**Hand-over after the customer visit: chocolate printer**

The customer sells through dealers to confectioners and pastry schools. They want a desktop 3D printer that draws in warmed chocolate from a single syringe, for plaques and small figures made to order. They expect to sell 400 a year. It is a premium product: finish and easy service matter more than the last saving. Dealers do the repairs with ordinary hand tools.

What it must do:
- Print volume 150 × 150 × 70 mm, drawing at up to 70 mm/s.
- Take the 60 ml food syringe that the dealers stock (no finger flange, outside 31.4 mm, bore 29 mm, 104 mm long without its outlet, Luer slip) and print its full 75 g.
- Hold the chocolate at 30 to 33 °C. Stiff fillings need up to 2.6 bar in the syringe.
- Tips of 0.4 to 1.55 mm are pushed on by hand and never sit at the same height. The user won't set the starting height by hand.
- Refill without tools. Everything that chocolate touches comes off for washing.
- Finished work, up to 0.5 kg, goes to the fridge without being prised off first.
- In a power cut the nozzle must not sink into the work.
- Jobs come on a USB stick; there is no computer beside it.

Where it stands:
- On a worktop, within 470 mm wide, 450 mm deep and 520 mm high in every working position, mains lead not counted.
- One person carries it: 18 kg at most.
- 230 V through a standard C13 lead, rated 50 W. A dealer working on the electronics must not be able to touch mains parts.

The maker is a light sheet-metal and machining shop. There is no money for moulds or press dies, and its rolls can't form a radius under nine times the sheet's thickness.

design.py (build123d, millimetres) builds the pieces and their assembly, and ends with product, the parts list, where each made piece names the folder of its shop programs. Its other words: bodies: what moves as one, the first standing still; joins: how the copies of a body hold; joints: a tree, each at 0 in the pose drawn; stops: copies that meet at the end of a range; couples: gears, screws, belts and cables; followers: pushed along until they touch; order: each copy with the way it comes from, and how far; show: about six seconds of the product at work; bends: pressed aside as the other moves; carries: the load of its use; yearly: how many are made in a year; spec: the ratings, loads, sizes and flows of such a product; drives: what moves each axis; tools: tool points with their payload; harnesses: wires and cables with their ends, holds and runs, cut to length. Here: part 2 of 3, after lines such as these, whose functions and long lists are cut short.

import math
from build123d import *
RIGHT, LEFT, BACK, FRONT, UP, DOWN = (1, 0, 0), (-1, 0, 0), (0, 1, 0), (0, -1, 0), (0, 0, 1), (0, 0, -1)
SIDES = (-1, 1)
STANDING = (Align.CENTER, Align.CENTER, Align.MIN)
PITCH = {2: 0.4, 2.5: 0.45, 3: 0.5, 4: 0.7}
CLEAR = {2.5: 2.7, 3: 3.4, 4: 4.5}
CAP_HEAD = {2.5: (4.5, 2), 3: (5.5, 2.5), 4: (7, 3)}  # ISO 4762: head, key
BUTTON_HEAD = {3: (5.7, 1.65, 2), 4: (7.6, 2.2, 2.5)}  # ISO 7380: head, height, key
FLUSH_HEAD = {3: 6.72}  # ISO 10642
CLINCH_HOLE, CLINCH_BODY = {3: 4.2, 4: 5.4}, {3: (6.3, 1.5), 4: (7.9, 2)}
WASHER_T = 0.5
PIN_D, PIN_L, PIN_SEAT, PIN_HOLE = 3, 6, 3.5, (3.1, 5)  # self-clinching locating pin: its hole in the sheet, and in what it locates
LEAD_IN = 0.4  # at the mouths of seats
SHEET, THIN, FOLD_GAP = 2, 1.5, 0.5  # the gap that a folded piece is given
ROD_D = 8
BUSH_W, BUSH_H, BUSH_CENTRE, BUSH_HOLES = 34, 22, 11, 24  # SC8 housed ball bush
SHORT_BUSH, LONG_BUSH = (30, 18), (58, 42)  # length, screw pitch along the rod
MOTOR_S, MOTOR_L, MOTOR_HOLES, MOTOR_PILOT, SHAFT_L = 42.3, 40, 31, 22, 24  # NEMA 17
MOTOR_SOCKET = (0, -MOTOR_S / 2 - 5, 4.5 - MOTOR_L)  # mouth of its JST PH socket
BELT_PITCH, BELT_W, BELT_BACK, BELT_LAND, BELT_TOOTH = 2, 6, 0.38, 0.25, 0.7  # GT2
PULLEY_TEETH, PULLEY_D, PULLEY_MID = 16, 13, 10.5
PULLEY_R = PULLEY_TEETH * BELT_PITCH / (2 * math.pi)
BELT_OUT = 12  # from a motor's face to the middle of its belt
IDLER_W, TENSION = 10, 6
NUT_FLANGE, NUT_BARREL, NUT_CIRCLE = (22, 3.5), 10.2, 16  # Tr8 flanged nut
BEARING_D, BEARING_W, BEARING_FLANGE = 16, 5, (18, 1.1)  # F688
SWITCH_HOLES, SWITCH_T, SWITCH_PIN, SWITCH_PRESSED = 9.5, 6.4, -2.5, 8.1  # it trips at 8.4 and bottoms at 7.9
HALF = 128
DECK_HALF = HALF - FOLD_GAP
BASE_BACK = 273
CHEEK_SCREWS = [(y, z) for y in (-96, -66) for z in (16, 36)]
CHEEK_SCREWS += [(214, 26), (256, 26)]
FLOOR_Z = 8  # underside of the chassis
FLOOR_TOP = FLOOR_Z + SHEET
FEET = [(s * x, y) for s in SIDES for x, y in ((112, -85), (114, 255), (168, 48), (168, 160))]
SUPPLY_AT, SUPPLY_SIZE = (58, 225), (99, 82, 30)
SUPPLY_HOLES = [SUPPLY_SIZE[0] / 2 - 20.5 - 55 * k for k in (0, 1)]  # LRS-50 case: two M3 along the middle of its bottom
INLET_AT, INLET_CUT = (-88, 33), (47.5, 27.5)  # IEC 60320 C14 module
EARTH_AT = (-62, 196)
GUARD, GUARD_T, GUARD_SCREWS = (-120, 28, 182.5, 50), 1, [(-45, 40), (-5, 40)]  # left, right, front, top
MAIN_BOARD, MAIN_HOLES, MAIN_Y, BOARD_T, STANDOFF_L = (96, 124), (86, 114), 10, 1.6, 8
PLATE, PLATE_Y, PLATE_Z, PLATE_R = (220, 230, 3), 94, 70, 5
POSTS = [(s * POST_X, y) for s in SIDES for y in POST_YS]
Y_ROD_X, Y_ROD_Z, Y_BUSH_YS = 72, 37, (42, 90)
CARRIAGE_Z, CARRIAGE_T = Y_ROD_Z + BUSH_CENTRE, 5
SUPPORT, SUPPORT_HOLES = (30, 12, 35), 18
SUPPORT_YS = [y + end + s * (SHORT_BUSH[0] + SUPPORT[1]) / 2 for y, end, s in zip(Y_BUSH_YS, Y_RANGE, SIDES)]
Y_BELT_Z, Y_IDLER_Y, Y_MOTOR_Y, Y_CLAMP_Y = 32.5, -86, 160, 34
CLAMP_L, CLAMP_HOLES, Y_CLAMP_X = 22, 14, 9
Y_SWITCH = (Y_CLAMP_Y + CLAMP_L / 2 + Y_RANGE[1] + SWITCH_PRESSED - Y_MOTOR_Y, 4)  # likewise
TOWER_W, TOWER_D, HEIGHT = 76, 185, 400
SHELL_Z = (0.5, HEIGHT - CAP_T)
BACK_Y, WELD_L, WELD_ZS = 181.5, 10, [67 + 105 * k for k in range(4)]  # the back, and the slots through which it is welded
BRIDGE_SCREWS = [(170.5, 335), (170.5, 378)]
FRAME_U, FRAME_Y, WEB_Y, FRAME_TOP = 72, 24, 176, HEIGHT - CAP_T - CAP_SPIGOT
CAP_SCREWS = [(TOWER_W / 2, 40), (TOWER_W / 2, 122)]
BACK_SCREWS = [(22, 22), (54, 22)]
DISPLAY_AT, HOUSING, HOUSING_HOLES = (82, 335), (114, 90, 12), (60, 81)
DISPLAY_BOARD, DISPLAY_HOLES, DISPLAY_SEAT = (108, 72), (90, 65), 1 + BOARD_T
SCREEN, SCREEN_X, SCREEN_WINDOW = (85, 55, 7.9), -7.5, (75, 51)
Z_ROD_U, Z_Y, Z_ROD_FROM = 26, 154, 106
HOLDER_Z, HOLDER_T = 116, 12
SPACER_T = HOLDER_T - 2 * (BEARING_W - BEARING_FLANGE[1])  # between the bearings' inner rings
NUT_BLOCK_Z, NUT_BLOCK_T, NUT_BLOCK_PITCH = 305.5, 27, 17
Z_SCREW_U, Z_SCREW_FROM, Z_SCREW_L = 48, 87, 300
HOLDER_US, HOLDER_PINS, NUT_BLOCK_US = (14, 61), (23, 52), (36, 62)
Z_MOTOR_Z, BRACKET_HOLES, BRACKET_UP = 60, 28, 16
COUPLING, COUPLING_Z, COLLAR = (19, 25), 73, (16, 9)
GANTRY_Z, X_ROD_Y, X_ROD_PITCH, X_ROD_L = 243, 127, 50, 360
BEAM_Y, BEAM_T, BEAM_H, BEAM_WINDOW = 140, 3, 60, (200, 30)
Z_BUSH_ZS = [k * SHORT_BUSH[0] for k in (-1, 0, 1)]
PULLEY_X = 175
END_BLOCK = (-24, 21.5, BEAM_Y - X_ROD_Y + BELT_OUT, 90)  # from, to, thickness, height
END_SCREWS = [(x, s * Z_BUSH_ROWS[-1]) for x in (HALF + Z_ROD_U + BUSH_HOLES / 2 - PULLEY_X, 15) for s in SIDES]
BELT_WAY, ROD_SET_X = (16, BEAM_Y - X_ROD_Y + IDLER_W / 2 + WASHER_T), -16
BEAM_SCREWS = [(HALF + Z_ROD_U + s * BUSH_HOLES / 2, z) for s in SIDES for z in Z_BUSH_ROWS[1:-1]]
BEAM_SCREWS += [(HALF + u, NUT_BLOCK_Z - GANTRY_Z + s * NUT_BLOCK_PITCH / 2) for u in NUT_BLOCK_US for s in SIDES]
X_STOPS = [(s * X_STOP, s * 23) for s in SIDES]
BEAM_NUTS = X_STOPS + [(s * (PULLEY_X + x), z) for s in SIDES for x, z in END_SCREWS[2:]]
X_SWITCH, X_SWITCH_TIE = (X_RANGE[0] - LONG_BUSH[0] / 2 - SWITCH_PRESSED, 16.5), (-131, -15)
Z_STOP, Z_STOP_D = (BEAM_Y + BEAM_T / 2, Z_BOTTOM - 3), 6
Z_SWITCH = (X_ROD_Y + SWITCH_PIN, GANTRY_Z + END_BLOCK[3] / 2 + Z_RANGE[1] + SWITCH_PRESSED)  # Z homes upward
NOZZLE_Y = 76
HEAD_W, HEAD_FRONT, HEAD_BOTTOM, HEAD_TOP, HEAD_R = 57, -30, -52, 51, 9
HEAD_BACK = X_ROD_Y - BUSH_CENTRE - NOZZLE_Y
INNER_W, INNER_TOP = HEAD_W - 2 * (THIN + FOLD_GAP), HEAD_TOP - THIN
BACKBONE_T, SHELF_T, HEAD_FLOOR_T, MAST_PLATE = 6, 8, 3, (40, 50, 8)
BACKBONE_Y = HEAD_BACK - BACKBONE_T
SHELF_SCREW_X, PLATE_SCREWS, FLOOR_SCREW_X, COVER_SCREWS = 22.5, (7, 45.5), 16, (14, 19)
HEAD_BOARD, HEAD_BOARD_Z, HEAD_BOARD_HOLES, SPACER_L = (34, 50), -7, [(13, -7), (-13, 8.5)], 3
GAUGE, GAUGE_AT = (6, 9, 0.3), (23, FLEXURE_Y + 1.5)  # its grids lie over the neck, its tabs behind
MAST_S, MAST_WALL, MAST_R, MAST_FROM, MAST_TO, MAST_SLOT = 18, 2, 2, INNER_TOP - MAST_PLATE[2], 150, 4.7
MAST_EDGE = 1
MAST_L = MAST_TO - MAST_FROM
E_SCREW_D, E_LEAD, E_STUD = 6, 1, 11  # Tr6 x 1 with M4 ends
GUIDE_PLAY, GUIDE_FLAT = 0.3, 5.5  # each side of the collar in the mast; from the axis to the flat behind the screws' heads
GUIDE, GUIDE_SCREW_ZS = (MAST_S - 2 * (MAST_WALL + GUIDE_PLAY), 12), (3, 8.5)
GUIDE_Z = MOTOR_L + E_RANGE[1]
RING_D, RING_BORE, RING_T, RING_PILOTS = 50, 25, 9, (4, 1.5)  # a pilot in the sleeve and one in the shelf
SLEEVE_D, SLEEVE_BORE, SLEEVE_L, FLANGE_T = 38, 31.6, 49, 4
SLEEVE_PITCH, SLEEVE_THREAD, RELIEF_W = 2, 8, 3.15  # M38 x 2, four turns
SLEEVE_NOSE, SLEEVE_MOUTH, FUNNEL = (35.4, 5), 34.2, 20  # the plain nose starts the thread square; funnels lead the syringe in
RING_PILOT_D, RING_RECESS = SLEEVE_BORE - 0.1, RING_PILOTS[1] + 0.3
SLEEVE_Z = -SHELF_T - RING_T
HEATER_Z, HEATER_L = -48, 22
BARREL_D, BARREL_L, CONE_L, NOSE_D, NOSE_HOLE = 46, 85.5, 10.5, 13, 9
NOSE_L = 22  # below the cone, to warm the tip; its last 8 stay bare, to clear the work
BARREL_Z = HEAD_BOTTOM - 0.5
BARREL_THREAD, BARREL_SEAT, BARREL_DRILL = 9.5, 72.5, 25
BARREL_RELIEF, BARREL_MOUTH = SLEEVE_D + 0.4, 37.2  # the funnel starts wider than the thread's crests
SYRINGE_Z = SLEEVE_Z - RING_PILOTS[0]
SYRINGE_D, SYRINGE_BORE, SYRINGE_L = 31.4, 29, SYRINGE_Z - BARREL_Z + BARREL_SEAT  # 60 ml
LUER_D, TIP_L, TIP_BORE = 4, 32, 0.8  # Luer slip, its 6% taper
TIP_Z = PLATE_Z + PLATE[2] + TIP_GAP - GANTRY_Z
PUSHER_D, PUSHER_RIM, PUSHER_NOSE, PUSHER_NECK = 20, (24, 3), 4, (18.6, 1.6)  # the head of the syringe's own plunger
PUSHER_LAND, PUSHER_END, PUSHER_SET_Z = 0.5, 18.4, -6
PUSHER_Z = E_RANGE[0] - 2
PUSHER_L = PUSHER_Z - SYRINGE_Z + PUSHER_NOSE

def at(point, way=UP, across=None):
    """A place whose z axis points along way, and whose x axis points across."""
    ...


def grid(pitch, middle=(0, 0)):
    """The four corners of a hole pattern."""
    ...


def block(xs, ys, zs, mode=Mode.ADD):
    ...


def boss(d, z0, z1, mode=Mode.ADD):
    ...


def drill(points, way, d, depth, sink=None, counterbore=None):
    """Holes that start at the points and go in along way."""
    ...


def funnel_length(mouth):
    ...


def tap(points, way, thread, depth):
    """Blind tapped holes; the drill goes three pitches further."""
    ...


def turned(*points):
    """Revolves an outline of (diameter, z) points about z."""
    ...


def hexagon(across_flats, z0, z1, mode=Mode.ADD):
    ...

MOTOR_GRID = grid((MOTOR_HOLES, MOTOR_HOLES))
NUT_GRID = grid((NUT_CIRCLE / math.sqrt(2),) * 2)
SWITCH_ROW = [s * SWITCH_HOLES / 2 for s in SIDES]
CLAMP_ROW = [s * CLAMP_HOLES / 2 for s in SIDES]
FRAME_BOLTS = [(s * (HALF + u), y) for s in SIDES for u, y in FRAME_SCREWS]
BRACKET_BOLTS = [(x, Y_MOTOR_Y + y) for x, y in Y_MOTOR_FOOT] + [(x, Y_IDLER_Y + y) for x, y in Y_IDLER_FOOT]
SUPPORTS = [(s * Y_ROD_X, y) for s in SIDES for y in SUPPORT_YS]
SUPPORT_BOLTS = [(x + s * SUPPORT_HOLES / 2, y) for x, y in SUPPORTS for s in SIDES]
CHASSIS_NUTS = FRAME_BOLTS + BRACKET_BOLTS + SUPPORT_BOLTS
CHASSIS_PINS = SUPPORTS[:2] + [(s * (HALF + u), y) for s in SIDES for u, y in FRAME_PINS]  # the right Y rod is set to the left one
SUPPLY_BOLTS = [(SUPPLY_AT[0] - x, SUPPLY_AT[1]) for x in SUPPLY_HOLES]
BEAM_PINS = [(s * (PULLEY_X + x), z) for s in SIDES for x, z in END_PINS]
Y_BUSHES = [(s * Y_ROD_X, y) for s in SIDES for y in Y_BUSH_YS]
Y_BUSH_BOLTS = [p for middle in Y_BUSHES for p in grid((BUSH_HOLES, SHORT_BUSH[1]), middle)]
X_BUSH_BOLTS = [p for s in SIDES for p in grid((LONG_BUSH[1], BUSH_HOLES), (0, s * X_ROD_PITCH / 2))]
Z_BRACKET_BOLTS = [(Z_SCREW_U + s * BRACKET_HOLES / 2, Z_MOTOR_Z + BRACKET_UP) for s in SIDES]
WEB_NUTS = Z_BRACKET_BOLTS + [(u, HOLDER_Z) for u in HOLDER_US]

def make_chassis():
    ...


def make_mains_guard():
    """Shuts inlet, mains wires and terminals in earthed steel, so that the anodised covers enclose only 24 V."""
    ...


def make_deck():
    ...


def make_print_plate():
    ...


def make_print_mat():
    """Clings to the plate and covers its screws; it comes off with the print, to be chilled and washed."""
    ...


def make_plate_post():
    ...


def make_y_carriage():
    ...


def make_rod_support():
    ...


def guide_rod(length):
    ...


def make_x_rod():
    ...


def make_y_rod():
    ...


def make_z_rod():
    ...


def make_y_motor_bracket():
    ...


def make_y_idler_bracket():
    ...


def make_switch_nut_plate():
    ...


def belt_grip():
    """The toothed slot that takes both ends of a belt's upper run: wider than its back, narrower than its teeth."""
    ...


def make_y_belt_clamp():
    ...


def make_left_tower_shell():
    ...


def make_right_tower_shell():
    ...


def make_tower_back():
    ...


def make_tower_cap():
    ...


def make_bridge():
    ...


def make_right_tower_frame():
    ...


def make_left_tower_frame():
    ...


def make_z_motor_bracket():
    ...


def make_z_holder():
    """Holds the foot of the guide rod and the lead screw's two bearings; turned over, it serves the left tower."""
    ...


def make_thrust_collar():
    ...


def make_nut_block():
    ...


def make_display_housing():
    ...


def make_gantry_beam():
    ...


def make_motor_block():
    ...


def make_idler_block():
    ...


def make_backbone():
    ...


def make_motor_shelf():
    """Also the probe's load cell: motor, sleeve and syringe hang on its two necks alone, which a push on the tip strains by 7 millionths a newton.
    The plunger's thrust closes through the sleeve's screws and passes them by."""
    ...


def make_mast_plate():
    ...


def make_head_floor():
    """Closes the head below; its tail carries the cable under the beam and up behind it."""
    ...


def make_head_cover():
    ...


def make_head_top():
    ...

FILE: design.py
def make_mast():
    bore = MAST_S - 2 * MAST_WALL
    with BuildPart() as mast:
        with BuildSketch():
            RectangleRounded(MAST_S, MAST_S, MAST_R)
            Rectangle(bore, bore, mode=Mode.SUBTRACT)
        extrude(amount=MAST_L)
        fillet(mast.faces().sort_by(Axis.Z)[-1].outer_wire().edges(), MAST_EDGE)
        with BuildSketch(Plane.XZ):  # the guide screws' heads run in it
            SlotOverall(2 * (MAST_L - 4), MAST_SLOT, rotation=90)
        extrude(amount=MAST_S, mode=Mode.SUBTRACT)
    return mast.part


def make_mast_plug():
    side = MAST_S - 2 * MAST_WALL - 0.2
    with BuildPart() as plug:
        Box(side, side, SHEET, align=STANDING)
    return plug.part


def make_x_belt_clamp():
    mouth = BELT_W / 2 + 1
    with BuildPart() as clamp:
        block((-CLAMP_L / 2, CLAMP_L / 2), (-BUSH_CENTRE, mouth), (-3.2, 7.7))
        extrude(Plane.XZ.offset(-mouth) * belt_grip(), amount=BELT_W + 1.2, mode=Mode.SUBTRACT)
        drill([(x, -BUSH_CENTRE, 0.5) for x in CLAMP_ROW], BACK, 4, 6)
    return clamp.part


def make_barrel():
    """With Z and the plunger fully up, it unscrews and drops 45 with syringe, piston and tip in it; the tip then clears the mat by 26."""
    thread_end = -BARREL_THREAD - RELIEF_W
    drill_end, nose_end = -BARREL_SEAT - 2, -BARREL_L - NOSE_L
    point = (BARREL_DRILL - NOSE_HOLE) / 2 / math.tan(math.radians(59))
    with BuildPart() as barrel:
        turned((0, 0), (0, nose_end), (NOSE_D, nose_end), (NOSE_D, -BARREL_L), (BARREL_D, CONE_L - BARREL_L), (BARREL_D, -0.3), (BARREL_D - 0.6, 0))
        fillet(barrel.edges().filter_by(GeomType.CIRCLE).sort_by(Axis.Z)[2], 3)
        drill([(0, 0, 0)], DOWN, SLEEVE_BORE, BARREL_SEAT)
        drill([(0, 0, 0)], DOWN, SLEEVE_D, BARREL_THREAD, sink=SLEEVE_D + 0.6)
        boss(BARREL_RELIEF, thread_end, -BARREL_THREAD, Mode.SUBTRACT)
        with Locations(at((0, 0, thread_end), DOWN)):
            Cone(BARREL_MOUTH / 2, SLEEVE_BORE / 2, funnel_length(BARREL_MOUTH), align=STANDING, mode=Mode.SUBTRACT)
        drill([(0, 0, 0)], DOWN, NOSE_HOLE, -nose_end, counterbore=(BARREL_DRILL, -drill_end))
        with Locations(at((0, 0, drill_end), DOWN)):
            Cone(BARREL_DRILL / 2, NOSE_HOLE / 2, point, align=STANDING, mode=Mode.SUBTRACT)
    return barrel.part


def make_heat_sleeve():
    root, nose = SLEEVE_NOSE
    start, flank = nose - SLEEVE_L, (SLEEVE_D - root) / 2
    relief, neck = start + SLEEVE_THREAD, -FLANGE_T - RELIEF_W
    with BuildPart() as sleeve:
        turned((SLEEVE_BORE + 2 * LEAD_IN, 0), (SLEEVE_BORE, -LEAD_IN), (SLEEVE_BORE, funnel_length(SLEEVE_MOUTH) - SLEEVE_L), (SLEEVE_MOUTH, -SLEEVE_L),
               (root, -SLEEVE_L), (root, start), (SLEEVE_D, start + flank), (SLEEVE_D, relief), (root, relief), (root, relief + RELIEF_W),
               (SLEEVE_D, relief + RELIEF_W), (SLEEVE_D, neck), (root, neck), (root, -FLANGE_T), (RING_D, -FLANGE_T), (RING_D, 0))
        drill([(x, y, 0) for x, y in MOTOR_GRID], DOWN, CLEAR[3], FLANGE_T)
    return sleeve.part


def make_insulating_ring():
    """Centres the sleeve on the plunger. The syringe's rim seats on its lower face, which also strips the piston off the pusher."""
    bottom, top = -RING_PILOTS[0], RING_T + RING_PILOTS[1]
    with BuildPart() as ring:
        boss(RING_PILOT_D, bottom, top)
        chamfer(ring.edges().filter_by(GeomType.CIRCLE), 0.3)
        boss(RING_D, 0, RING_T)
        boss(RING_BORE, bottom, top, Mode.SUBTRACT)
        drill([(x, y, 0) for x, y in MOTOR_GRID], UP, CLEAR[3], RING_T)
    return ring.part


def make_pusher():
    """The bead on its nose snaps behind the piston's lip as the drive primes the syringe, so that it can also draw the piston back."""
    rim = PUSHER_NOSE - PUSHER_L
    stem, neck, bead = rim + PUSHER_RIM[1], PUSHER_NECK[0], rim - PUSHER_NECK[1]
    with BuildPart() as pusher:
        turned((0, 0), (PUSHER_D - 2, 0), (PUSHER_D, -1), (PUSHER_D, stem), (PUSHER_RIM[0] - 2, stem), (PUSHER_RIM[0], stem - 1), (PUSHER_RIM[0], rim),
               (neck, rim), (neck, bead), (PUSHER_D, bead), (PUSHER_D, bead - PUSHER_LAND), (PUSHER_END, -PUSHER_L), (0, -PUSHER_L))
        tap([(0, 0, 0)], DOWN, 4, E_STUD + 1.5)
        drill([(0, -PUSHER_D / 2, PUSHER_SET_Z)], BACK, 3, PUSHER_D / 2)
    return pusher.part


def make_guide_collar():
    """Its rim bears on the mast's wall as its screws' heads bear on the slot, so that the motor's torque doesn't cock the screw in its nut."""
    d, length = GUIDE
    with BuildPart() as collar:
        boss(d, 0, length)
        chamfer(collar.edges().filter_by(GeomType.CIRCLE), 0.5)
        drill([(0, 0, 0)], UP, 4, length)
        block((-d / 2, d / 2), (-d / 2, -GUIDE_FLAT), (0, length), Mode.SUBTRACT)
        drill([(0, -GUIDE_FLAT, z) for z in GUIDE_SCREW_ZS], BACK, 2.5, GUIDE_FLAT)
    return collar.part


# ---------------------------------------------------------------- circuit boards


def coils(axis):
    return [f"{axis}_{end}" for end in ("A1", "A2", "B1", "B2")]


MAIN_CORNER, HEAD_CORNER, DISPLAY_CORNER = 3, 1, 4
# Nets of each socket from pin 1 on; sockets on one edge differ in their number of pins
PINS = {
    "supply": ["+24V_IN", "GND"],
    "X": [*coils("X"), "X_HOME", "GND", "Z_HOME", "GND"],
    "Y": [*coils("Y"), "Y_HOME", "GND"],
    "left Z": coils("Z"),
    "right Z": coils("Z"),
    "head": [*coils("E"), "+24V_HEAD", "HEAT", "NTC", "GND", "PROBE", "PROBE_CLOCK"],
    "display": ["+5V", "GND", "TX", "RX", "+5V", "USB_DM", "USB_DP", "GND"],
    "plunger": coils("E"),
    "probe": ["+3V3_HEAD", "GAUGE_P", "GAUGE_N", "GND"],
    "heater": ["GND", "NTC", None, "HEAT", "+24V_HEAD"],
}
# From J1 on: JST series, edge, place along it
MAIN_SOCKETS = {"supply": ("VH", "back", -26), "X": ("XH", "left", 20), "Y": ("XH", "back", 25), "left Z": ("XH", "left", 45),
                "right Z": ("XH", "right", 45), "head": ("XH", "right", 22), "display": ("XH", "right", -6)}
HEAD_SOCKETS = {"head": ("PH", "front", 0), "plunger": ("PH", "left", 18.5), "probe": ("GH", "right", 18.5), "heater": ("PH", "left", -8)}
DISPLAY_PLUG = (-28, 0)


def bare_board(size, holes, d, corner):
    with BuildPart() as board:
        with BuildSketch():
            RectangleRounded(*size, corner)
        extrude(amount=BOARD_T)
        drill([(x, y, 0) for x, y in holes], UP, d, BOARD_T)
    return board.part


def make_main_board():
    return bare_board(MAIN_BOARD, grid(MAIN_HOLES), 3.2, MAIN_CORNER)


def make_head_board():
    return bare_board(HEAD_BOARD, HEAD_BOARD_HOLES, CLEAR[2.5], HEAD_CORNER)


def make_display_board():
    return bare_board(DISPLAY_BOARD, grid(DISPLAY_HOLES), CLEAR[2.5], DISPLAY_CORNER)


# ---------------------------------------------------------------- bought parts


def make_cap_screw(d, length):
    head, key = CAP_HEAD[d]
    with BuildPart() as screw:
        turned((0, -length), (0.8 * d, -length), (d, 0.1 * d - length), (d, 0), (head, 0), (head, 0.9 * d), (head - 0.2 * d, d), (0, d))
        hexagon(key, 0.45 * d, d, Mode.SUBTRACT)
    return screw.part


def make_button_screw(d, length):
    head, high, key = BUTTON_HEAD[d]
    with BuildPart() as screw:
        turned((0, -length), (0.8 * d, -length), (d, 0.1 * d - length), (d, 0), (head, 0), (head, 0.15 * high), (0.82 * head, 0.62 * high), (0.5 * head, high), (0, high))
        hexagon(key, 0.3 * high, high, Mode.SUBTRACT)
    return screw.part


def make_flush_screw(d, length):
    with BuildPart() as screw:
        turned((0, -length), (0.8 * d, -length), (d, 0.1 * d - length), (d, (d - FLUSH_HEAD[d]) / 2), (FLUSH_HEAD[d], 0), (0, 0))
        hexagon(BUTTON_HEAD[d][2], -0.44 * d, 0, Mode.SUBTRACT)
    return screw.part


def make_switch_screw():
    with BuildPart() as screw:  # ISO 7045 M2 x 12
        turned((0, -12), (1.6, -12), (2, -11.8), (2, 0), (4, 0), (4, 0.7), (2.4, 1.6), (0, 1.6))
        with Locations((0, 0, 1.6)):
            Box(2, 0.5, 2, mode=Mode.SUBTRACT)
            Box(0.5, 2, 2, mode=Mode.SUBTRACT)
    return screw.part


def make_bridge_screw():
    with BuildPart() as screw:  # ISO 4017 M3 x 8
        turned((0, -8), (2.4, -8), (3, -7.7), (3, 0), (0, 0))
        hexagon(5.5, 0, 2)
    return screw.part


def make_set_screw(d, length):
    with BuildPart() as screw:
        turned((0, -length), (0.6 * d, -length), (d, 0.2 * d - length), (d, 0), (0, 0))
        hexagon(d / 2, -0.4 * length, 0, Mode.SUBTRACT)
    return screw.part


def make_sleeve(d, bore, length):
    """Washers, spacers, standoffs, studs and bearing rings."""
    with BuildPart() as sleeve:
        boss(d, 0, length)
        if bore:
            boss(bore, 0, length, Mode.SUBTRACT)
    return sleeve.part


def make_nut(d, across_flats, high, collar=0):
    with BuildPart() as nut:
        hexagon(across_flats, 0, high)
        if collar:
            boss(across_flats - 0.3, high, high + collar)
        boss(d, 0, high + collar, Mode.SUBTRACT)
    return nut.part


def make_clinch_nut(d):
    body, high = CLINCH_BODY[d]
    with BuildPart() as nut:
        turned((d, -0.9), (CLINCH_HOLE[d], -0.9), (CLINCH_HOLE[d], 0), (body, 0), (body, high), (d, high))
    return nut.part


def make_locating_pin():
    shank = PIN_SEAT + 0.1  # its ribs and flush head bite into the sheet
    with BuildPart() as pin:
        turned((0, 0), (shank, 0), (shank, 1.5), (PIN_SEAT - 0.1, 1.8), (PIN_D, 1.8), (PIN_D, PIN_L - 0.8), (PIN_D - 0.9, PIN_L), (0, PIN_L))
    return pin.part


def make_foot():
    with BuildPart() as foot:
        turned((3.3, 0), (3.3, -2.2), (6.8, -2.2), (6.8, -FLOOR_Z), (12.5, -FLOOR_Z), (15, 0))
    return foot.part


def make_housed_bush(length, pitch):
    """Seat on z = 0, rod along y."""
    half = BUSH_W / 2
    with BuildPart() as bush:
        with BuildSketch(Plane.XZ):
            Polygon((0, 0), (half, 0), (half, 5), (half - 2, 7), (half - 2, 18), (9, 18), (8, BUSH_H), (0, BUSH_H), align=None)
            mirror(about=Plane.YZ)
        extrude(amount=length / 2, both=True)
        for s in SIDES:
            drill([(0, s * length / 2, BUSH_CENTRE)], (0, -s, 0), ROD_D + 0.04, length / 2, counterbore=(15, 3))
        with BuildSketch(Plane.XZ.offset(length / 2 - 3), Plane.XZ.offset(2 - length / 2)):  # the circlips that keep the bush in its block
            with Locations((0, BUSH_CENTRE)):
                Circle(8)
                Circle(6, mode=Mode.SUBTRACT)
            with Locations(*[(s * 3, BUSH_CENTRE - 5.2) for s in SIDES]):
                Circle(1.5)
            with Locations((0, BUSH_CENTRE - 7)):
                Rectangle(3.4, 5, mode=Mode.SUBTRACT)
        extrude(amount=1)
        drill([(x, y, 0) for x, y in grid((BUSH_HOLES, pitch))], UP, 3.4, BUSH_H, counterbore=(4, 8))
    return bush.part


def motor_slice(z0, z1):
    with BuildSketch(Plane.XY.offset(z0)) as outline:
        Rectangle(MOTOR_S, MOTOR_S)
        chamfer(outline.vertices(), 4.5)
    extrude(outline.sketch, amount=z1 - z0)


def make_motor_caps(length, hollow=False):
    """NEMA 17: the face on z = 0, the leads at -y."""
    with BuildPart() as caps:
        motor_slice(-8, 0)
        motor_slice(-length, 9 - length)
        boss(MOTOR_PILOT, 0, 2)
        drill([(x, y, 0) for x, y in MOTOR_GRID], DOWN, 3, 4.5)
        drill([(x, y, -length) for x, y in MOTOR_GRID], UP, 5.6, 1.2)
        if hollow:
            boss(E_SCREW_D + 1, -length, 2, Mode.SUBTRACT)
            boss(16.2, 2 - length, -2, Mode.SUBTRACT)
        else:
            boss(5.2, -7, 2, Mode.SUBTRACT)
            _, y, z = MOTOR_SOCKET
            block((-8, 8), (y, -MOTOR_S / 2), (z - 3.3, z + 3.3))
            block((-7.1, 7.1), (y, y + 4.7), (z - 2.4, z + 2.4), Mode.SUBTRACT)
    return caps.part


def make_motor_stator(length, hollow=False):
    with BuildPart() as stator:
        motor_slice(9 - length, -8)
        if hollow:
            boss(16.2, -length, 0, Mode.SUBTRACT)
    return stator.part


def make_motor_shaft():
    with BuildPart() as shaft:
        turned((0, -6.8), (5, -6.8), (5, SHAFT_L - 0.3), (4.4, SHAFT_L), (0, SHAFT_L))
        block((-3, 3), (-3, -2), (SHAFT_L - 15, SHAFT_L), Mode.SUBTRACT)  # the flat faces -y
    return shaft.part


def make_plunger_screw():
    with BuildPart() as screw:
        boss(E_SCREW_D, PUSHER_Z, GUIDE_Z)
        boss(4, PUSHER_Z - E_STUD, GUIDE_Z + E_STUD)
    return screw.part


def toothed_rim(middle):
    """Sixteen GT2 teeth between two flanges."""
    with BuildSketch(Plane.XY.offset(middle)) as teeth:
        Circle(PULLEY_R - BELT_LAND)
        with PolarLocations(PULLEY_R - BELT_LAND, PULLEY_TEETH, start_angle=180 / PULLEY_TEETH):
            Rectangle(1.5, 1.2, mode=Mode.SUBTRACT)
    extrude(teeth.sketch, amount=3.5, both=True)
    for s in SIDES:
        boss(PULLEY_D, middle + s * 3.5, middle + s * 4.5)


def make_pulley():
    with BuildPart() as pulley:
        boss(PULLEY_D, 0, 6)
        toothed_rim(PULLEY_MID)
        boss(5, 0, 15, Mode.SUBTRACT)
        drill([(0, 0, 3)], RIGHT, 3, PULLEY_D)
        drill([(0, 0, 3)], BACK, 3, PULLEY_D)
    return pulley.part


def make_idler_wheel():
    with BuildPart() as wheel:
        toothed_rim(0)
        boss(5.1, -5, 5, Mode.SUBTRACT)
    return wheel.part


def make_belt(centres):
    """Round pulleys at the origin and at x = centres; its two ends meet in the clamp."""
    half = centres + math.pi * PULLEY_R

    def point(s, out):
        if s >= half:
            x, y = point(s - half, out)
            return centres - x, -y
        turn = max(s - centres, 0) / PULLEY_R
        return min(s, centres) + (PULLEY_R + out) * math.sin(turn), (PULLEY_R + out) * math.cos(turn)

    tooth = [(-0.58, 0), (-0.35, BELT_TOOTH), (0.35, BELT_TOOTH), (0.58, 0)]
    inside = [point((k + 0.5) * BELT_PITCH + s, -BELT_LAND - deep) for k in range(round(2 * half / BELT_PITCH)) for s, deep in tooth]
    with BuildPart() as belt:
        with BuildSketch(mode=Mode.PRIVATE) as back:
            SlotCenterPoint((centres / 2, 0), (centres, 0), 2 * (PULLEY_R + BELT_BACK))
        ring = Face(back.wire(), [Wire.make_polygon(inside)])
        extrude(Pos(0, 0, -BELT_W / 2) * ring, amount=BELT_W, dir=UP, clean=False)
    return belt.part


def make_lead_nut():
    d, thick = NUT_FLANGE
    with BuildPart() as nut:
        turned((8, -thick), (d, -thick), (d, 0), (NUT_BARREL, 0), (NUT_BARREL, 15 - thick), (8, 15 - thick))
        drill([(x, y, 0) for x, y in NUT_GRID], DOWN, 3, thick)
    return nut.part


def make_coupling():
    d, length = COUPLING
    with BuildPart() as coupling:
        turned((5, 0), (d, 0), (d, length), (8, length), (8, length / 2), (5, length / 2))
        for k in range(4):  # slits that let it flex
            block((-d, d), ((-1) ** k * -5.5, (-1) ** k * d), (9 + 2 * k, 9.6 + 2 * k), Mode.SUBTRACT)
        drill([(0, 0, 4), (0, 0, length - 4)], FRONT, 4, d)
    return coupling.part


def make_bearing_outer():
    d, thick = BEARING_FLANGE
    with BuildPart() as ring:
        turned((10.7, 0.3), (14, 0.3), (14, 0), (d, 0), (d, thick), (BEARING_D, thick), (BEARING_D, BEARING_W - 0.3), (BEARING_D - 0.6, BEARING_W),
               (14, BEARING_W), (14, BEARING_W - 0.3), (10.7, BEARING_W - 0.3))
    return ring.part


def make_switch():
    """Lies on z = 0, its button toward +y."""
    with BuildPart() as switch:
        block((-9.9, 9.9), (-2.9, 7.3), (0, SWITCH_T))
        drill([(x, 0, 0) for x in SWITCH_ROW], UP, 2.35, SWITCH_T)
        drill([(SWITCH_PIN, 7.3, SWITCH_T / 2)], FRONT, 2.1, 2.2)
        with Locations(*[(x, -6.1, SWITCH_T / 2) for x in (-8, 0.8, 8)]):
            Box(0.5, 6.4, 3.2)
    return switch.part


def make_switch_button():
    with BuildPart() as button:
        with Locations(at((SWITCH_PIN, 6.1, SWITCH_T / 2), BACK)):
            Cylinder(1, 2.8, align=STANDING)
    return button.part


def make_supply():
    length, width, high = SUPPLY_SIZE
    step = length / 2 - 17
    with BuildPart() as supply:
        block((-length / 2, step), (-width / 2, width / 2), (0, high))
        Box(length, width, 1.5, align=STANDING)
        block((step, step + 15), (-38, 9.5), (0, 17))  # terminal strip
        with Locations(*[(step + 7.5, 9.5 * k - 38, 0) for k in range(6)]):
            Box(15, 1.5, high - 5, align=STANDING)
        with Locations((-8.5, 0, high)):
            with GridLocations(8, 8, 8, 8):
                Cylinder(2.5, 2, mode=Mode.SUBTRACT)
        drill([(x, 0, 0) for x in SUPPLY_HOLES], UP, 3, 5)
    return supply.part


def make_inlet():
    """The flange seats on z = 0; the cord comes from +z."""
    high, wide = INLET_CUT
    pins = [(-7, -15.5), (7, -15.5), (0, -11.5)]
    with BuildPart() as inlet:
        with BuildSketch():
            RectangleRounded(31, 51.5, 2)
        extrude(amount=3)
        with BuildSketch():
            RectangleRounded(wide - 0.4, high - 0.4, 2.3)
        extrude(amount=-24)
        with BuildSketch(Plane.XY.offset(3)):
            with Locations((0, -13.5)):
                Polygon((-12.3, -8.3), (12.3, -8.3), (12.3, 3.3), (7.3, 8.3), (-7.3, 8.3), (-12.3, 3.3), align=None)
        extrude(amount=-16.5, mode=Mode.SUBTRACT)
        with Locations(*[(x, y, -14) for x, y in pins]):
            Box(2, 4, 15.5, align=STANDING)
        with Locations(*[(x, y, -24) for x, y in pins + grid((8, 7), (0, 14))]):
            Box(0.8, 4.8, 16)
        block((-9.6, 9.6), (7.5, 20.5), (-6, 3), Mode.SUBTRACT)
        with BuildSketch(Plane.XZ):  # snaps
            Polygon((wide / 2 - 0.5, -SHEET - 7), (wide / 2 + 0.7, -SHEET - 0.1), (wide / 2 - 0.5, -SHEET - 0.1), align=None)
            mirror(about=Plane.YZ)
        extrude(amount=4, both=True)
        with BuildSketch(Plane.XY.offset(3)):  # fuse drawer
            Rectangle(24, 8)
            Rectangle(23, 7, mode=Mode.SUBTRACT)
        extrude(amount=-1.5, mode=Mode.SUBTRACT)
    return inlet.part


def make_rocker():
    with BuildPart() as rocker:
        with BuildSketch(Plane.XZ):
            Polygon((-8.2, -3), (8.2, -3), (8.8, 3.2), (0, 1.8), (-8.8, 3.2), align=None)
        extrude(amount=6.5, both=True)
    return rocker.part


def make_screen():
    with BuildPart() as screen:
        Box(*SCREEN, align=STANDING)
    return screen.part


def make_strain_gauge():
    with BuildPart() as gauge:
        Box(*GAUGE, align=STANDING)
    return gauge.part


def make_heater():
    with BuildPart() as heater:
        boss(SLEEVE_D + 0.6, 0, HEATER_L)
        block((-SLEEVE_D / 2 - 3, 0), (-6, 4), (4, HEATER_L - 4))  # pad over the thermistor, the thermal fuse and the leads' joints
        boss(SLEEVE_D, 0, HEATER_L, Mode.SUBTRACT)
    return heater.part


def make_syringe():
    end = -SYRINGE_L
    with BuildPart() as syringe:
        turned((SYRINGE_D, 0), (SYRINGE_BORE + 0.8, 0), (SYRINGE_BORE, -1), (SYRINGE_BORE, end + 1.5), (23, end + 1.5), (2.4, end - 4.5), (2.4, end - 18),
               (LUER_D, end - 18), (LUER_D, end - 6), (24, end), (SYRINGE_D, end))
    return syringe.part


def make_piston():
    lip, waist, mouth, pocket = SYRINGE_BORE + 0.2, SYRINGE_BORE - 1, PUSHER_NECK[0] + 0.2, PUSHER_D + 0.2
    with BuildPart() as piston:
        turned((0, -17), (22, -12), (waist, -12), (lip, -11), (lip, -10), (waist, -9), (waist, -3), (lip, -2), (lip, 0),
               (mouth, 0), (mouth, -PUSHER_NECK[1]), (pocket, -PUSHER_NECK[1]), (pocket, -PUSHER_NOSE), (0, -PUSHER_NOSE))
    return piston.part


def make_tip():
    with BuildPart() as tip:
        turned((TIP_BORE, 0), (TIP_BORE + 0.5, 0), (7.4, TIP_L - 6), (7.6, TIP_L), (LUER_D - 0.04, TIP_L), (LUER_D - 0.04, TIP_L - 9))
    return tip.part


# ---------------------------------------------------------------- places


def tower(side, u, y, z):
    """A point of the left (-1) or right (1) tower."""
    return side * (HALF + u), y, z


def turned_over(side, point):
    """A right-hand piece serves on the left when it is turned over."""
    return Location(point, (0, 0 if side > 0 else 180, 0))


def spot(place, point):
    return tuple((place * Location(point)).position)


def heading(place, way):
    return tuple(Vector(spot(place, way)) - place.position)


GANTRY = Location((0, BEAM_Y, GANTRY_Z))
HEAD = Location((0, NOZZLE_Y, GANTRY_Z))
DISPLAY = at((HALF + TOWER_W, *DISPLAY_AT), RIGHT)
SUPPLY = at((*SUPPLY_AT, FLOOR_TOP), UP, LEFT)
INLET = at((INLET_AT[0], BASE_BACK, INLET_AT[1]), BACK, UP)
ENDS = [turned_over(s, (s * PULLEY_X, BEAM_Y, GANTRY_Z)) for s in SIDES]
# X, Y, left Z, right Z
MOTORS = [at((-PULLEY_X, X_ROD_Y - BELT_OUT, GANTRY_Z), BACK, LEFT), at((BELT_OUT, Y_MOTOR_Y, Y_BELT_Z), LEFT, UP),
          *[Location(tower(s, Z_SCREW_U, Z_Y, Z_MOTOR_Z)) for s in SIDES]]
PULLEYS = [m * at((0, 0, BELT_OUT + PULLEY_MID), DOWN, RIGHT) for m in MOTORS[:2]]
IDLERS = [at((PULLEY_X, X_ROD_Y, GANTRY_Z), BACK), at((0, Y_IDLER_Y, Y_BELT_Z), LEFT)]
IDLER_BACKS = [i * at((0, 0, -IDLER_W / 2 - WASHER_T - wall), DOWN) for i, wall in zip(IDLERS, (END_BLOCK[2] - BELT_WAY[1], SHEET))]
SWITCHES = [GANTRY * at((X_SWITCH[0], 0, X_SWITCH[1]), FRONT, DOWN), at((BELT_OUT, Y_MOTOR_Y + Y_SWITCH[0], Y_BELT_Z + Y_SWITCH[1]), RIGHT, UP),
            at(tower(-1, FRAME_U - SHEET, *Z_SWITCH), RIGHT, FRONT)]
BEARING_FACES = [(tower(s, Z_SCREW_U, Z_Y, HOLDER_Z + e * (SPACER_T / 2 + BEARING_W)), e) for s in SIDES for e in SIDES]
X_CLAMP = Location((0, X_ROD_Y, GANTRY_Z))
Y_CLAMP = Location((0, Y_CLAMP_Y, Y_BELT_Z))

if __name__ == "__main__":
    cap = {size: make_cap_screw(*size) for size in ((2.5, 4), (2.5, 6), (2.5, 10), (3, 6), (3, 12), (3, 20), (3, 25), (4, 5), (4, 25), (4, 30))}
    button = {size: make_button_screw(*size) for size in ((3, 6), (3, 8), (3, 12), (3, 30), (4, 6), (4, 8), (4, 10), (4, 12), (4, 40))}
    flush = {size: make_flush_screw(*size) for size in ((3, 6), (3, 8), (3, 10))}
    grub = {size: make_set_screw(*size) for size in ((3, 4), (3, 8), (4, 4), (4, 6), (4, 8))}
    clinch = {d: make_clinch_nut(d) for d in CLINCH_HOLE}
    washer, foot, insert, short_bush = make_sleeve(7, 3.2, WASHER_T), make_foot(), make_sleeve(4, 3, -4), make_housed_bush(*SHORT_BUSH)
    pin = make_locating_pin()
    assembly = Compound(children=[
        # base
        Location() * make_chassis(),  # Chassis-1
        Location() * make_deck(),  # Deck-1
        *[at((s * DECK_HALF, y, z), (s, 0, 0)) * flush[3, 6] for s in SIDES for y, z in CHEEK_SCREWS],  # Cheek screw
        *[at((s * (DECK_HALF - THIN - SHEET), y, z), (-s, 0, 0)) * clinch[3] for s in SIDES for y, z in CHEEK_SCREWS],  # Cheek nut
        *[at((x, y, FLOOR_Z), DOWN) * clinch[4] for x, y in CHASSIS_NUTS],  # Chassis nut
        *[Location((x, y, FLOOR_Z)) * pin for x, y in CHASSIS_PINS],  # Chassis pin
        *[Location((x, y, FLOOR_Z)) * foot for x, y in FEET],  # Foot
        *[at((x, y, FLOOR_Z - 2.2), DOWN) * button[3, 6] for x, y in FEET],  # Foot screw
        *[Location((x, y, FLOOR_TOP)) * clinch[3] for x, y in FEET],  # Foot nut
        SUPPLY * make_supply(),  # Power supply-1
        *[at((x, y, FLOOR_Z), DOWN) * button[3, 6] for x, y in SUPPLY_BOLTS],  # Supply screw
        INLET * make_inlet(),  # Mains inlet-1
        INLET * Location((0, 14, 2), (0, 9, 0)) * make_rocker(),  # Mains rocker-1
        Location((*EARTH_AT, FLOOR_Z)) * make_sleeve(4, 0, 15),  # Earth stud-1
        Location((*EARTH_AT, FLOOR_TOP + 0.8)) * make_nut(4, 7, 3.2),  # Earth nut-1
        Location((*EARTH_AT, FLOOR_TOP + 4.8)) * make_nut(4, 7, 3.2, 1.8),  # Earth lock nut-1
        Location() * make_mains_guard(),  # Mains guard-1
        *[at((x, BASE_BACK - SHEET - GUARD_T, z), FRONT) * clinch[3] for x, z in GUARD_SCREWS],  # Guard nut
        *[at((x, BASE_BACK, z), BACK) * button[3, 6] for x, z in GUARD_SCREWS],  # Guard screw
        *[Location((x, y, FLOOR_Z)) * make_sleeve(CLINCH_HOLE[3], 3, STANDOFF_L) for x, y in grid(MAIN_HOLES, (0, MAIN_Y))],  # Standoff
        Location((0, MAIN_Y, FLOOR_Z + STANDOFF_L)) * make_main_board(),  # Main board-1
        *[Location((x, y, FLOOR_Z + STANDOFF_L + BOARD_T)) * button[3, 6] for x, y in grid(MAIN_HOLES, (0, MAIN_Y))],  # Main board screw
        # motors, pulleys and home switches of all travel axes
        *[m * make_motor_caps(MOTOR_L) for m in MOTORS],  # Motor
        *[m * make_motor_stator(MOTOR_L) for m in MOTORS],  # Motor stator
        *[m * make_motor_shaft() for m in MOTORS],  # Motor shaft
        *[m * Location((x, y, SHEET)) * cap[3, 6] for m in MOTORS[1:] for x, y in MOTOR_GRID],  # Motor screw
        *[p * make_pulley() for p in PULLEYS],  # Pulley
        *[p * place * grub[3, 4] for p in PULLEYS for place in (at((0, 6, 3), BACK), at((6.5, 0, 3), RIGHT))],  # Pulley set screw
        *[i * make_idler_wheel() for i in IDLERS],  # Idler
        *[i * Location((0, 0, -IDLER_W / 2)) * make_sleeve(5, 3.1, IDLER_W) for i in IDLERS],  # Idler hub
        *[i * at((0, 0, -IDLER_W / 2), DOWN) * washer for i in IDLERS],  # Hub washer
        *[i * washer for i in IDLER_BACKS],  # Idler washer
        IDLER_BACKS[0] * Location((0, 0, WASHER_T)) * cap[3, 25],  # X idler screw-1
        IDLERS[0] * Location((0, 0, IDLER_W / 2)) * make_nut(3, 5.5, 10),  # X idler nut-1
        IDLERS[1] * Location((0, 0, IDLER_W / 2)) * cap[3, 20],  # Y idler screw-1
        IDLER_BACKS[1] * Location((0, 0, WASHER_T)) * make_nut(3, 5.5, 2.4, 1.6),  # Y idler nut-1
        *[place * make_switch() for place in SWITCHES],  # Home switch
        *[place * make_switch_button() for place in SWITCHES],  # Switch button
        *[place * Location((0, 0, SWITCH_T)) * make_switch_nut_plate() for place in SWITCHES],  # Switch nut plate

        *[place * at((x, 0, -wall), DOWN) * make_switch_screw() for place, wall in zip(SWITCHES, (BEAM_T, SHEET, SHEET)) for x in SWITCH_ROW],  # Switch screw
        # Y axis
        *[Location((x, y, FLOOR_TOP)) * make_rod_support() for x, y in SUPPORTS],  # Rod support
        *[Location((x, y, FLOOR_TOP + SUPPORT[2])) * button[4, 40] for x, y in SUPPORT_BOLTS],  # Support screw
        *[Location((x, y, Y_ROD_Z + ROD_D / 2 + 4)) * grub[4, 4] for x, y in SUPPORTS],  # Support set screw
        *[at((s * Y_ROD_X, SUPPORT_YS[0] - SUPPORT[1] / 2, Y_ROD_Z), BACK) * make_y_rod() for s in SIDES],  # Y rod
        *[at((x, y, CARRIAGE_Z), DOWN) * short_bush for x, y in Y_BUSHES],  # Y bush
        Location((0, 0, CARRIAGE_Z)) * make_y_carriage(),  # Y carriage-1
        *[Location((x, y, CARRIAGE_Z + CARRIAGE_T)) * button[4, 10] for x, y in Y_BUSH_BOLTS],  # Y bush screw
        Y_CLAMP * make_y_belt_clamp(),  # Y belt clamp-1
        *[Location((Y_CLAMP_X, Y_CLAMP_Y + e, CARRIAGE_Z)) * insert for e in CLAMP_ROW],  # Insert
        *[Location((Y_CLAMP_X, Y_CLAMP_Y + e, CARRIAGE_Z + CARRIAGE_T)) * button[3, 8] for e in CLAMP_ROW],  # Y clamp screw
        Location((0, Y_MOTOR_Y, Y_BELT_Z)) * make_y_motor_bracket(),  # Y motor bracket-1
        Location((0, Y_IDLER_Y, Y_BELT_Z)) * make_y_idler_bracket(),  # Y idler bracket-1
        *[Location((x, y, FLOOR_TOP + SHEET)) * button[4, 8] for x, y in FRAME_BOLTS + BRACKET_BOLTS],  # Chassis screw
        at((0, Y_MOTOR_Y, Y_BELT_Z), LEFT, FRONT) * make_belt(Y_MOTOR_Y - Y_IDLER_Y),  # Y belt-1
        *[Location((x, y, CARRIAGE_Z + CARRIAGE_T)) * make_plate_post() for x, y in POSTS],  # Plate post
        Location((0, PLATE_Y, PLATE_Z)) * make_print_plate(),  # Print plate-1
        *[Location((x, y, PLATE_Z + PLATE[2])) * flush[3, 8] for x, y in POSTS],  # Plate screw
        Location((0, PLATE_Y, PLATE_Z + PLATE[2])) * make_print_mat(),  # Print mat-1
        # towers
        Location((-HALF, 0, 0)) * make_left_tower_frame(),  # Left tower frame-1
        Location((HALF, 0, 0)) * make_right_tower_frame(),  # Right tower frame-1
        Location((-HALF, 0, 0)) * make_left_tower_shell(),  # Left tower shell-1
        Location((HALF, 0, 0)) * make_right_tower_shell(),  # Right tower shell-1
        *[at(tower(s, TOWER_W / 2, BACK_Y + SHEET / 2, 0), FRONT) * make_tower_back() for s in SIDES],  # Tower back
        *[at(tower(s, u, BACK_Y + SHEET / 2, z), BACK) * button[3, 6] for s in SIDES for u, z in BACK_SCREWS],  # Back screw
        *[at(tower(s, u, BACK_Y - 1.5 * SHEET, z), FRONT) * clinch[3] for s in SIDES for u, z in BACK_SCREWS],  # Lug nut
        *[Location(tower(s, TOWER_W / 2, 0, SHELL_Z[1])) * make_tower_cap() for s in SIDES],  # Tower cap
        *[Location(tower(s, u, y, HEIGHT)) * flush[3, 10] for s in SIDES for u, y in CAP_SCREWS],  # Tower cap screw
        *[at(tower(s, u, y, FRAME_TOP - SHEET), DOWN) * clinch[3] for s in SIDES for u, y in CAP_SCREWS],  # Roof nut
        Location() * make_bridge(),  # Bridge-1
        *[at(tower(s, -SHEET, y, z), (-s, 0, 0)) * make_bridge_screw() for s in SIDES for y, z in BRIDGE_SCREWS],  # Bridge screw
        *[at(tower(s, 2 * SHEET, y, z), (s, 0, 0)) * clinch[3] for s in SIDES for y, z in BRIDGE_SCREWS],  # Bridge nut
        *[at(tower(s, u, WEB_Y + SHEET, z), BACK) * clinch[4] for s in SIDES for u, z in WEB_NUTS],  # Web nut
        *[at(tower(s, u, WEB_Y + SHEET, HOLDER_Z), FRONT) * pin for s in SIDES for u in HOLDER_PINS],  # Web pin
        *[at(tower(s, FRAME_U, *Z_STOP), (-s, 0, 0)) * make_sleeve(Z_STOP_D, 0, 10) for s in SIDES],  # Z stop
        DISPLAY * make_display_housing(),  # Display housing-1
        DISPLAY * Location((0, 0, DISPLAY_SEAT - BOARD_T)) * make_display_board(),  # Display board-1
        DISPLAY * Location((SCREEN_X, 0, DISPLAY_SEAT)) * make_screen(),  # Touch screen-1
        *[DISPLAY * at((x, y, DISPLAY_SEAT - BOARD_T), DOWN) * cap[2.5, 6] for x, y in grid(DISPLAY_HOLES)],  # Display board screw
        *[DISPLAY * Location((x, y, HOUSING[2] - 3.5)) * cap[3, 12] for x, y in grid(HOUSING_HOLES)],  # Housing screw
        *[DISPLAY * at((x, y, -SHEET), DOWN) * clinch[3] for x, y in grid(HOUSING_HOLES)],  # Housing nut
        # Z axis
        *[m * make_z_motor_bracket() for m in MOTORS[2:]],  # Z motor bracket
        *[at(tower(s, u, WEB_Y - SHEET, z), FRONT) * button[4, 6] for s in SIDES for u, z in Z_BRACKET_BOLTS],  # Z bracket screw
        *[Location(tower(s, Z_SCREW_U, Z_Y, COUPLING_Z)) * make_coupling() for s in SIDES],  # Coupling
        *[at(tower(s, Z_SCREW_U, Z_Y - r - 6, COUPLING_Z + z), FRONT) * grub[4, 6] for s in SIDES for r, z in ((2, 4), (4, COUPLING[1] - 4))],  # Coupling set screw
        *[Location(tower(s, Z_SCREW_U, Z_Y, Z_SCREW_FROM)) * guide_rod(Z_SCREW_L) for s in SIDES],  # Lead screw
        *[Location(tower(s, Z_SCREW_U, Z_Y, NUT_BLOCK_Z - NUT_BLOCK_T / 2)) * make_lead_nut() for s in SIDES],  # Lead nut
        *[turned_over(s, tower(s, Z_SCREW_U, Z_Y, NUT_BLOCK_Z)) * make_nut_block() for s in SIDES],  # Nut block
        *[Location(tower(s, Z_SCREW_U + x, Z_Y + y, NUT_BLOCK_Z + NUT_BLOCK_T / 2)) * button[3, 30] for s in SIDES for x, y in NUT_GRID],  # Nut screw
        *[turned_over(s, tower(s, Z_SCREW_U, Z_Y, HOLDER_Z)) * make_z_holder() for s in SIDES],  # Z holder
        *[at(tower(s, u, Z_Y - BUSH_CENTRE + 7, HOLDER_Z), FRONT) * cap[4, 30] for s in SIDES for u in HOLDER_US],  # Holder screw
        *[at(tower(s, Z_ROD_U, Z_Y - ROD_D / 2 - 6, HOLDER_Z), FRONT) * grub[4, 6] for s in SIDES],  # Holder set screw
        *[at(p, (0, 0, -e)) * make_bearing_outer() for p, e in BEARING_FACES],  # Bearing outer ring
        *[at(p, (0, 0, -e)) * make_sleeve(10.6, 8, BEARING_W) for p, e in BEARING_FACES],  # Bearing inner ring
        *[Location(tower(s, Z_SCREW_U, Z_Y, HOLDER_Z - SPACER_T / 2)) * make_sleeve(10.6, 8.1, SPACER_T) for s in SIDES],  # Bearing spacer
        *[at(p, (0, 0, e), (e, 0, 0)) * make_thrust_collar() for p, e in BEARING_FACES],  # Thrust collar
        *[Location(p) * at((0, -COLLAR[0] / 2, e * (COLLAR[1] + 1) / 2), FRONT) * grub[4, 4] for p, e in BEARING_FACES],  # Collar set screw
        *[Location(tower(s, Z_ROD_U, Z_Y, Z_ROD_FROM)) * make_z_rod() for s in SIDES],  # Z rod
        *[Location(tower(s, Z_ROD_U, Z_Y, FRAME_TOP)) * button[4, 8] for s in SIDES],  # Z rod screw
        *[at(tower(s, Z_ROD_U, Z_Y - BUSH_CENTRE, GANTRY_Z + z), BACK) * short_bush for s in SIDES for z in Z_BUSH_ZS],  # Z bush
        # gantry
        GANTRY * make_gantry_beam(),  # Gantry beam-1
        *[GANTRY * at((s * x, 0, z), FRONT) * button[4, 10] for s in SIDES for x, z in BEAM_SCREWS],  # Beam screw
        *[GANTRY * at((x, BEAM_T, z), BACK) * clinch[4] for x, z in BEAM_NUTS],  # Beam nut
        *[GANTRY * at((x, BEAM_T, z), FRONT) * pin for x, z in BEAM_PINS],  # Beam pin
        *[GANTRY * at((x, 0, z), FRONT) * cap[4, 5] for x, z in X_STOPS],  # X stop
        ENDS[0] * make_motor_block(),  # Motor block-1
        ENDS[1] * make_idler_block(),  # Idler block-1
        *[end * at((x, 5 - END_BLOCK[2], z), FRONT) * cap[4, 30] for end in ENDS for x, z in END_SCREWS[:2]],  # Inner block screw
        *[end * at((x, 5 - END_BLOCK[2], z), FRONT) * cap[4, 25] for end in ENDS for x, z in END_SCREWS[2:]],  # Outer block screw
        *[end * at((ROD_SET_X, -END_BLOCK[2], s * X_ROD_PITCH / 2), FRONT) * grub[4, 8] for end in ENDS for s in SIDES],  # X rod set screw
        *[ENDS[0] * at((x, -3.7, z), BACK) * cap[3, 25] for x, z in MOTOR_GRID],  # X motor screw
        *[at((-X_ROD_L / 2, X_ROD_Y, GANTRY_Z + s * X_ROD_PITCH / 2), RIGHT) * make_x_rod() for s in SIDES],  # X rod
        at((-PULLEY_X, X_ROD_Y, GANTRY_Z), FRONT) * make_belt(2 * PULLEY_X),  # X belt-1
        # head
        HEAD * make_backbone(),  # Backbone-1
        *[HEAD * at((0, HEAD_BACK, s * X_ROD_PITCH / 2), BACK, UP) * make_housed_bush(*LONG_BUSH) for s in SIDES],  # X bush
        *[HEAD * at((x, BACKBONE_Y + 2.5, z), FRONT) * button[4, 10] for x, z in X_BUSH_BOLTS],  # X bush screw
        X_CLAMP * make_x_belt_clamp(),  # X belt clamp-1
        *[X_CLAMP * at((x, -BUSH_CENTRE, 0.5), FRONT) * insert for x in CLAMP_ROW],  # Insert
        *[HEAD * at((x, BACKBONE_Y, 0.5), FRONT) * flush[3, 10] for x in CLAMP_ROW],  # X clamp screw
        HEAD * make_motor_shelf(),  # Motor shelf-1
        HEAD * make_mast_plate(),  # Mast plate-1
        *[HEAD * at((s * SHELF_SCREW_X, HEAD_BACK, -SHELF_T / 2), BACK) * button[4, 12] for s in SIDES],  # Shelf screw
        *[HEAD * at((s * PLATE_SCREWS[0], HEAD_BACK, PLATE_SCREWS[1]), BACK) * button[3, 12] for s in SIDES],  # Mast plate screw
        HEAD * make_head_floor(),  # Head floor-1
        *[HEAD * at((s * FLOOR_SCREW_X, HEAD_BACK - BACKBONE_T / 2, HEAD_BOTTOM), DOWN) * flush[3, 8] for s in SIDES],  # Head floor screw
        HEAD * make_head_cover(),  # Head cover-1
        HEAD * Location((0, 0, INNER_TOP)) * make_head_top(),  # Head top-1
        *[HEAD * Location((s * COVER_SCREWS[0], COVER_SCREWS[1], HEAD_TOP)) * button[3, 8] for s in SIDES],  # Head cover screw
        HEAD * Location((0, 0, MAST_FROM)) * make_mast(),  # Mast-1
        HEAD * at((0, 0, MAST_TO), DOWN) * make_mast_plug(),  # Mast plug-1
        HEAD * at((0, BACKBONE_Y - SPACER_L, HEAD_BOARD_Z), FRONT) * make_head_board(),  # Head board-1
        *[HEAD * at((x, BACKBONE_Y, HEAD_BOARD_Z + z), FRONT) * make_sleeve(5, 2.7, SPACER_L) for x, z in HEAD_BOARD_HOLES],  # Board spacer
        *[HEAD * at((x, BACKBONE_Y - SPACER_L - BOARD_T, HEAD_BOARD_Z + z), FRONT) * cap[2.5, 10] for x, z in HEAD_BOARD_HOLES],  # Head board screw
        HEAD * Location((*GAUGE_AT, 0)) * make_strain_gauge(),  # Touch probe-1
        # plunger drive and syringe
        HEAD * at((0, 0, 0), DOWN) * make_motor_caps(MOTOR_L, hollow=True),  # Plunger motor-1
        HEAD * at((0, 0, 0), DOWN) * make_motor_stator(MOTOR_L, hollow=True),  # Plunger stator-1
        HEAD * Location((0, 0, 2.1)) * make_sleeve(16, E_SCREW_D, MOTOR_L - 4.2),  # Plunger rotor-1
        HEAD * make_plunger_screw(),  # Plunger screw-1
        HEAD * Location((0, 0, GUIDE_Z)) * make_guide_collar(),  # Guide collar-1
        *[HEAD * at((0, -GUIDE_FLAT - 0.5, GUIDE_Z + z), FRONT) * cap[2.5, 4] for z in GUIDE_SCREW_ZS],  # Guide screw
        HEAD * Location((0, 0, PUSHER_Z)) * make_pusher(),  # Pusher-1
        HEAD * at((0, -PUSHER_D / 2, PUSHER_Z + PUSHER_SET_Z), FRONT) * grub[3, 8],  # Pusher set screw-1
        HEAD * Location((0, 0, SLEEVE_Z)) * make_insulating_ring(),  # Insulating ring-1
        HEAD * Location((0, 0, SLEEVE_Z)) * make_heat_sleeve(),  # Heat sleeve-1
        *[HEAD * at((x, y, SLEEVE_Z - FLANGE_T), DOWN) * cap[3, 25] for x, y in MOTOR_GRID],  # Sleeve screw
        HEAD * Location((0, 0, HEATER_Z)) * make_heater(),  # Film heater-1
        HEAD * Location((0, 0, BARREL_Z)) * make_barrel(),  # Barrel-1
        HEAD * Location((0, 0, SYRINGE_Z)) * make_syringe(),  # Syringe-1
        HEAD * Location((0, 0, SYRINGE_Z)) * make_piston(),  # Piston-1
        HEAD * Location((0, 0, TIP_Z)) * make_tip(),  # Tip-1
    ])


# ---------------------------------------------------------------- pieces

SHEET_ALUMINIUM, ALUMINIUM, STEEL = "aluminium 5052-H32", "aluminium 6061-T6", "steel DC01"
MADE = {
    (SHEET_ALUMINIUM, "aluminium"): ["Deck", "Left tower shell", "Right tower shell", "Tower back", "Bridge", "Head cover", "Head top", "Head floor", "Mast plug"],
    (ALUMINIUM, "aluminium"): ["Print plate", "Y carriage", "Rod support", "Tower cap", "Z holder", "Nut block", "Display housing", "Motor block", "Idler block",
                               "Backbone", "Motor shelf", "Mast plate", "Barrel"],
    (ALUMINIUM, "nickel"): ["Heat sleeve"],  # its thread runs in the barrel's anodised one
    ("silicone", "clear"): ["Print mat"],
    ("aluminium 6063-T6", "aluminium"): ["Mast"],
    (STEEL, "zinc steel"): ["Chassis", "Y motor bracket", "Y idler bracket", "Z motor bracket", "Gantry beam", "Mains guard", "Switch nut plate"],
    (STEEL, "black paint"): ["Left tower frame", "Right tower frame"],
    ("hardened shaft steel", "chrome"): ["X rod", "Y rod", "Z rod"],
    ("stainless steel 303", "stainless steel"): ["Plate post", "Thrust collar", "Guide collar"],
    ("acetal (POM)", "white plastic"): ["Insulating ring", "Pusher"],
    ("PA12", "black plastic"): ["X belt clamp", "Y belt clamp"],
    ("FR4", "green plastic"): ["Main board", "Head board", "Display board"],
}
# Set screws, and all screws on the moving bodies, go in with threadlocker.
STANDARD = {
    "ISO7045 M2x12": ["Switch screw"], "ISO4762 M2.5x4": ["Guide screw"], "ISO4762 M2.5x6": ["Display board screw"], "ISO4762 M2.5x10": ["Head board screw"],
    "ISO4762 M3x6": ["Motor screw"], "ISO4762 M3x12": ["Housing screw"], "ISO4762 M3x20": ["Y idler screw"], "ISO4762 M3x25": ["X idler screw", "X motor screw", "Sleeve screw"],
    "ISO4762 M4x5": ["X stop"], "ISO4762 M4x25": ["Outer block screw"], "ISO4762 M4x30": ["Holder screw", "Inner block screw"], "ISO4017 M3x8": ["Bridge screw"],
    "ISO7380 M3x6": ["Supply screw", "Foot screw", "Main board screw", "Back screw", "Guard screw"],
    "ISO7380 M3x8": ["Y clamp screw", "Head cover screw"], "ISO7380 M3x12": ["Mast plate screw"], "ISO7380 M3x30": ["Nut screw"],
    "ISO7380 M4x6": ["Z bracket screw"], "ISO7380 M4x8": ["Chassis screw", "Z rod screw"], "ISO7380 M4x12": ["Shelf screw"],
    "ISO7380 M4x10": ["Y bush screw", "Beam screw", "X bush screw"], "ISO7380 M4x40": ["Support screw"],
    "ISO10642 M3x6": ["Cheek screw"], "ISO10642 M3x8": ["Plate screw", "Head floor screw"], "ISO10642 M3x10": ["Tower cap screw", "X clamp screw"],
    "ISO4026 M3x4": ["Pulley set screw"], "ISO4026 M3x8": ["Pusher set screw"], "ISO4026 M4x4": ["Support set screw", "Collar set screw"],
    "ISO4026 M4x6": ["Coupling set screw", "Holder set screw"], "ISO4026 M4x8": ["X rod set screw"],
    "CLINCH M3": ["Cheek nut", "Foot nut", "Lug nut", "Roof nut", "Bridge nut", "Housing nut", "Guard nut"], "CLINCH M4": ["Chassis nut", "Web nut", "Beam nut"],
    "STANDOFF M3x8": ["Standoff"], "STUD M4x15": ["Earth stud"], "STUD M6x10": ["Z stop"], "INSERT M3x4": ["Insert"],
    "ISO4032 M4": ["Earth nut"], "ISO10511 M4": ["Earth lock nut"], "ISO10511 M3": ["Y idler nut"], "ISO7089 M3": ["Idler washer", "Hub washer"],
}


def threads(d, starts, way, length, pitch=None, male=False):
    return [{"male": male, "d": d, "pitch": pitch or PITCH[d], "from": p, "to": tuple(Vector(p) + Vector(way) * length)} for p in starts]


def unit(name, material, finish, grams, **more):
    return {"bought": name, "material": material, "finish": finish, "grams": grams, **more}


def bush_threads(size):
    return threads(4, [(x, y, 0) for x, y in grid((BUSH_HOLES, size[1]))], UP, 8)


STEPPER = "NEMA 17 stepper motor, 40 long, D shaft 5, 0.42 N m, 1.7 A, with JST PH socket"
LINEAR_STEPPER = "non-captive lead screw stepper motor 17 x 40, 1.7 A, 1.5 ohm, 0.42 N m, greased PEEK nut, Tr6 x 1, 159 long with M4 ends"
LEAD_SCREW = "lead screw Tr8 x 2, 300 long, one end plain for 48, with flanged brass nut"
BEARING = "flanged ball bearing F688ZZ, 8 x 16 x 5"
SHORT_BLOCK = "housed linear ball bush 8, block 34 x 30 x 22, 274 N"
IDLER = "idler pulley GT2, 16 teeth, 6 mm belt, on ball bearings, bore 3"
SWITCH = "subminiature limit microswitch 20 x 10 x 6.4, 5 A 250 V, solder"
MAINS_INLET = "IEC appliance inlet with switch and fuse, C14, 10 A, snap-in, 2 mm, prewired, fuse T1.6 A"
SYRINGE = "food syringe 60 ml, without finger flange, with piston, Luer outlet"
MOTOR_THREADS = threads(3, [(x, y, 0) for x, y in MOTOR_GRID], DOWN, 4.5)

PIECES = {name: {"folder": name.lower().replace(" ", "_"), "material": material, "finish": finish} for (material, finish), names in MADE.items() for name in names}
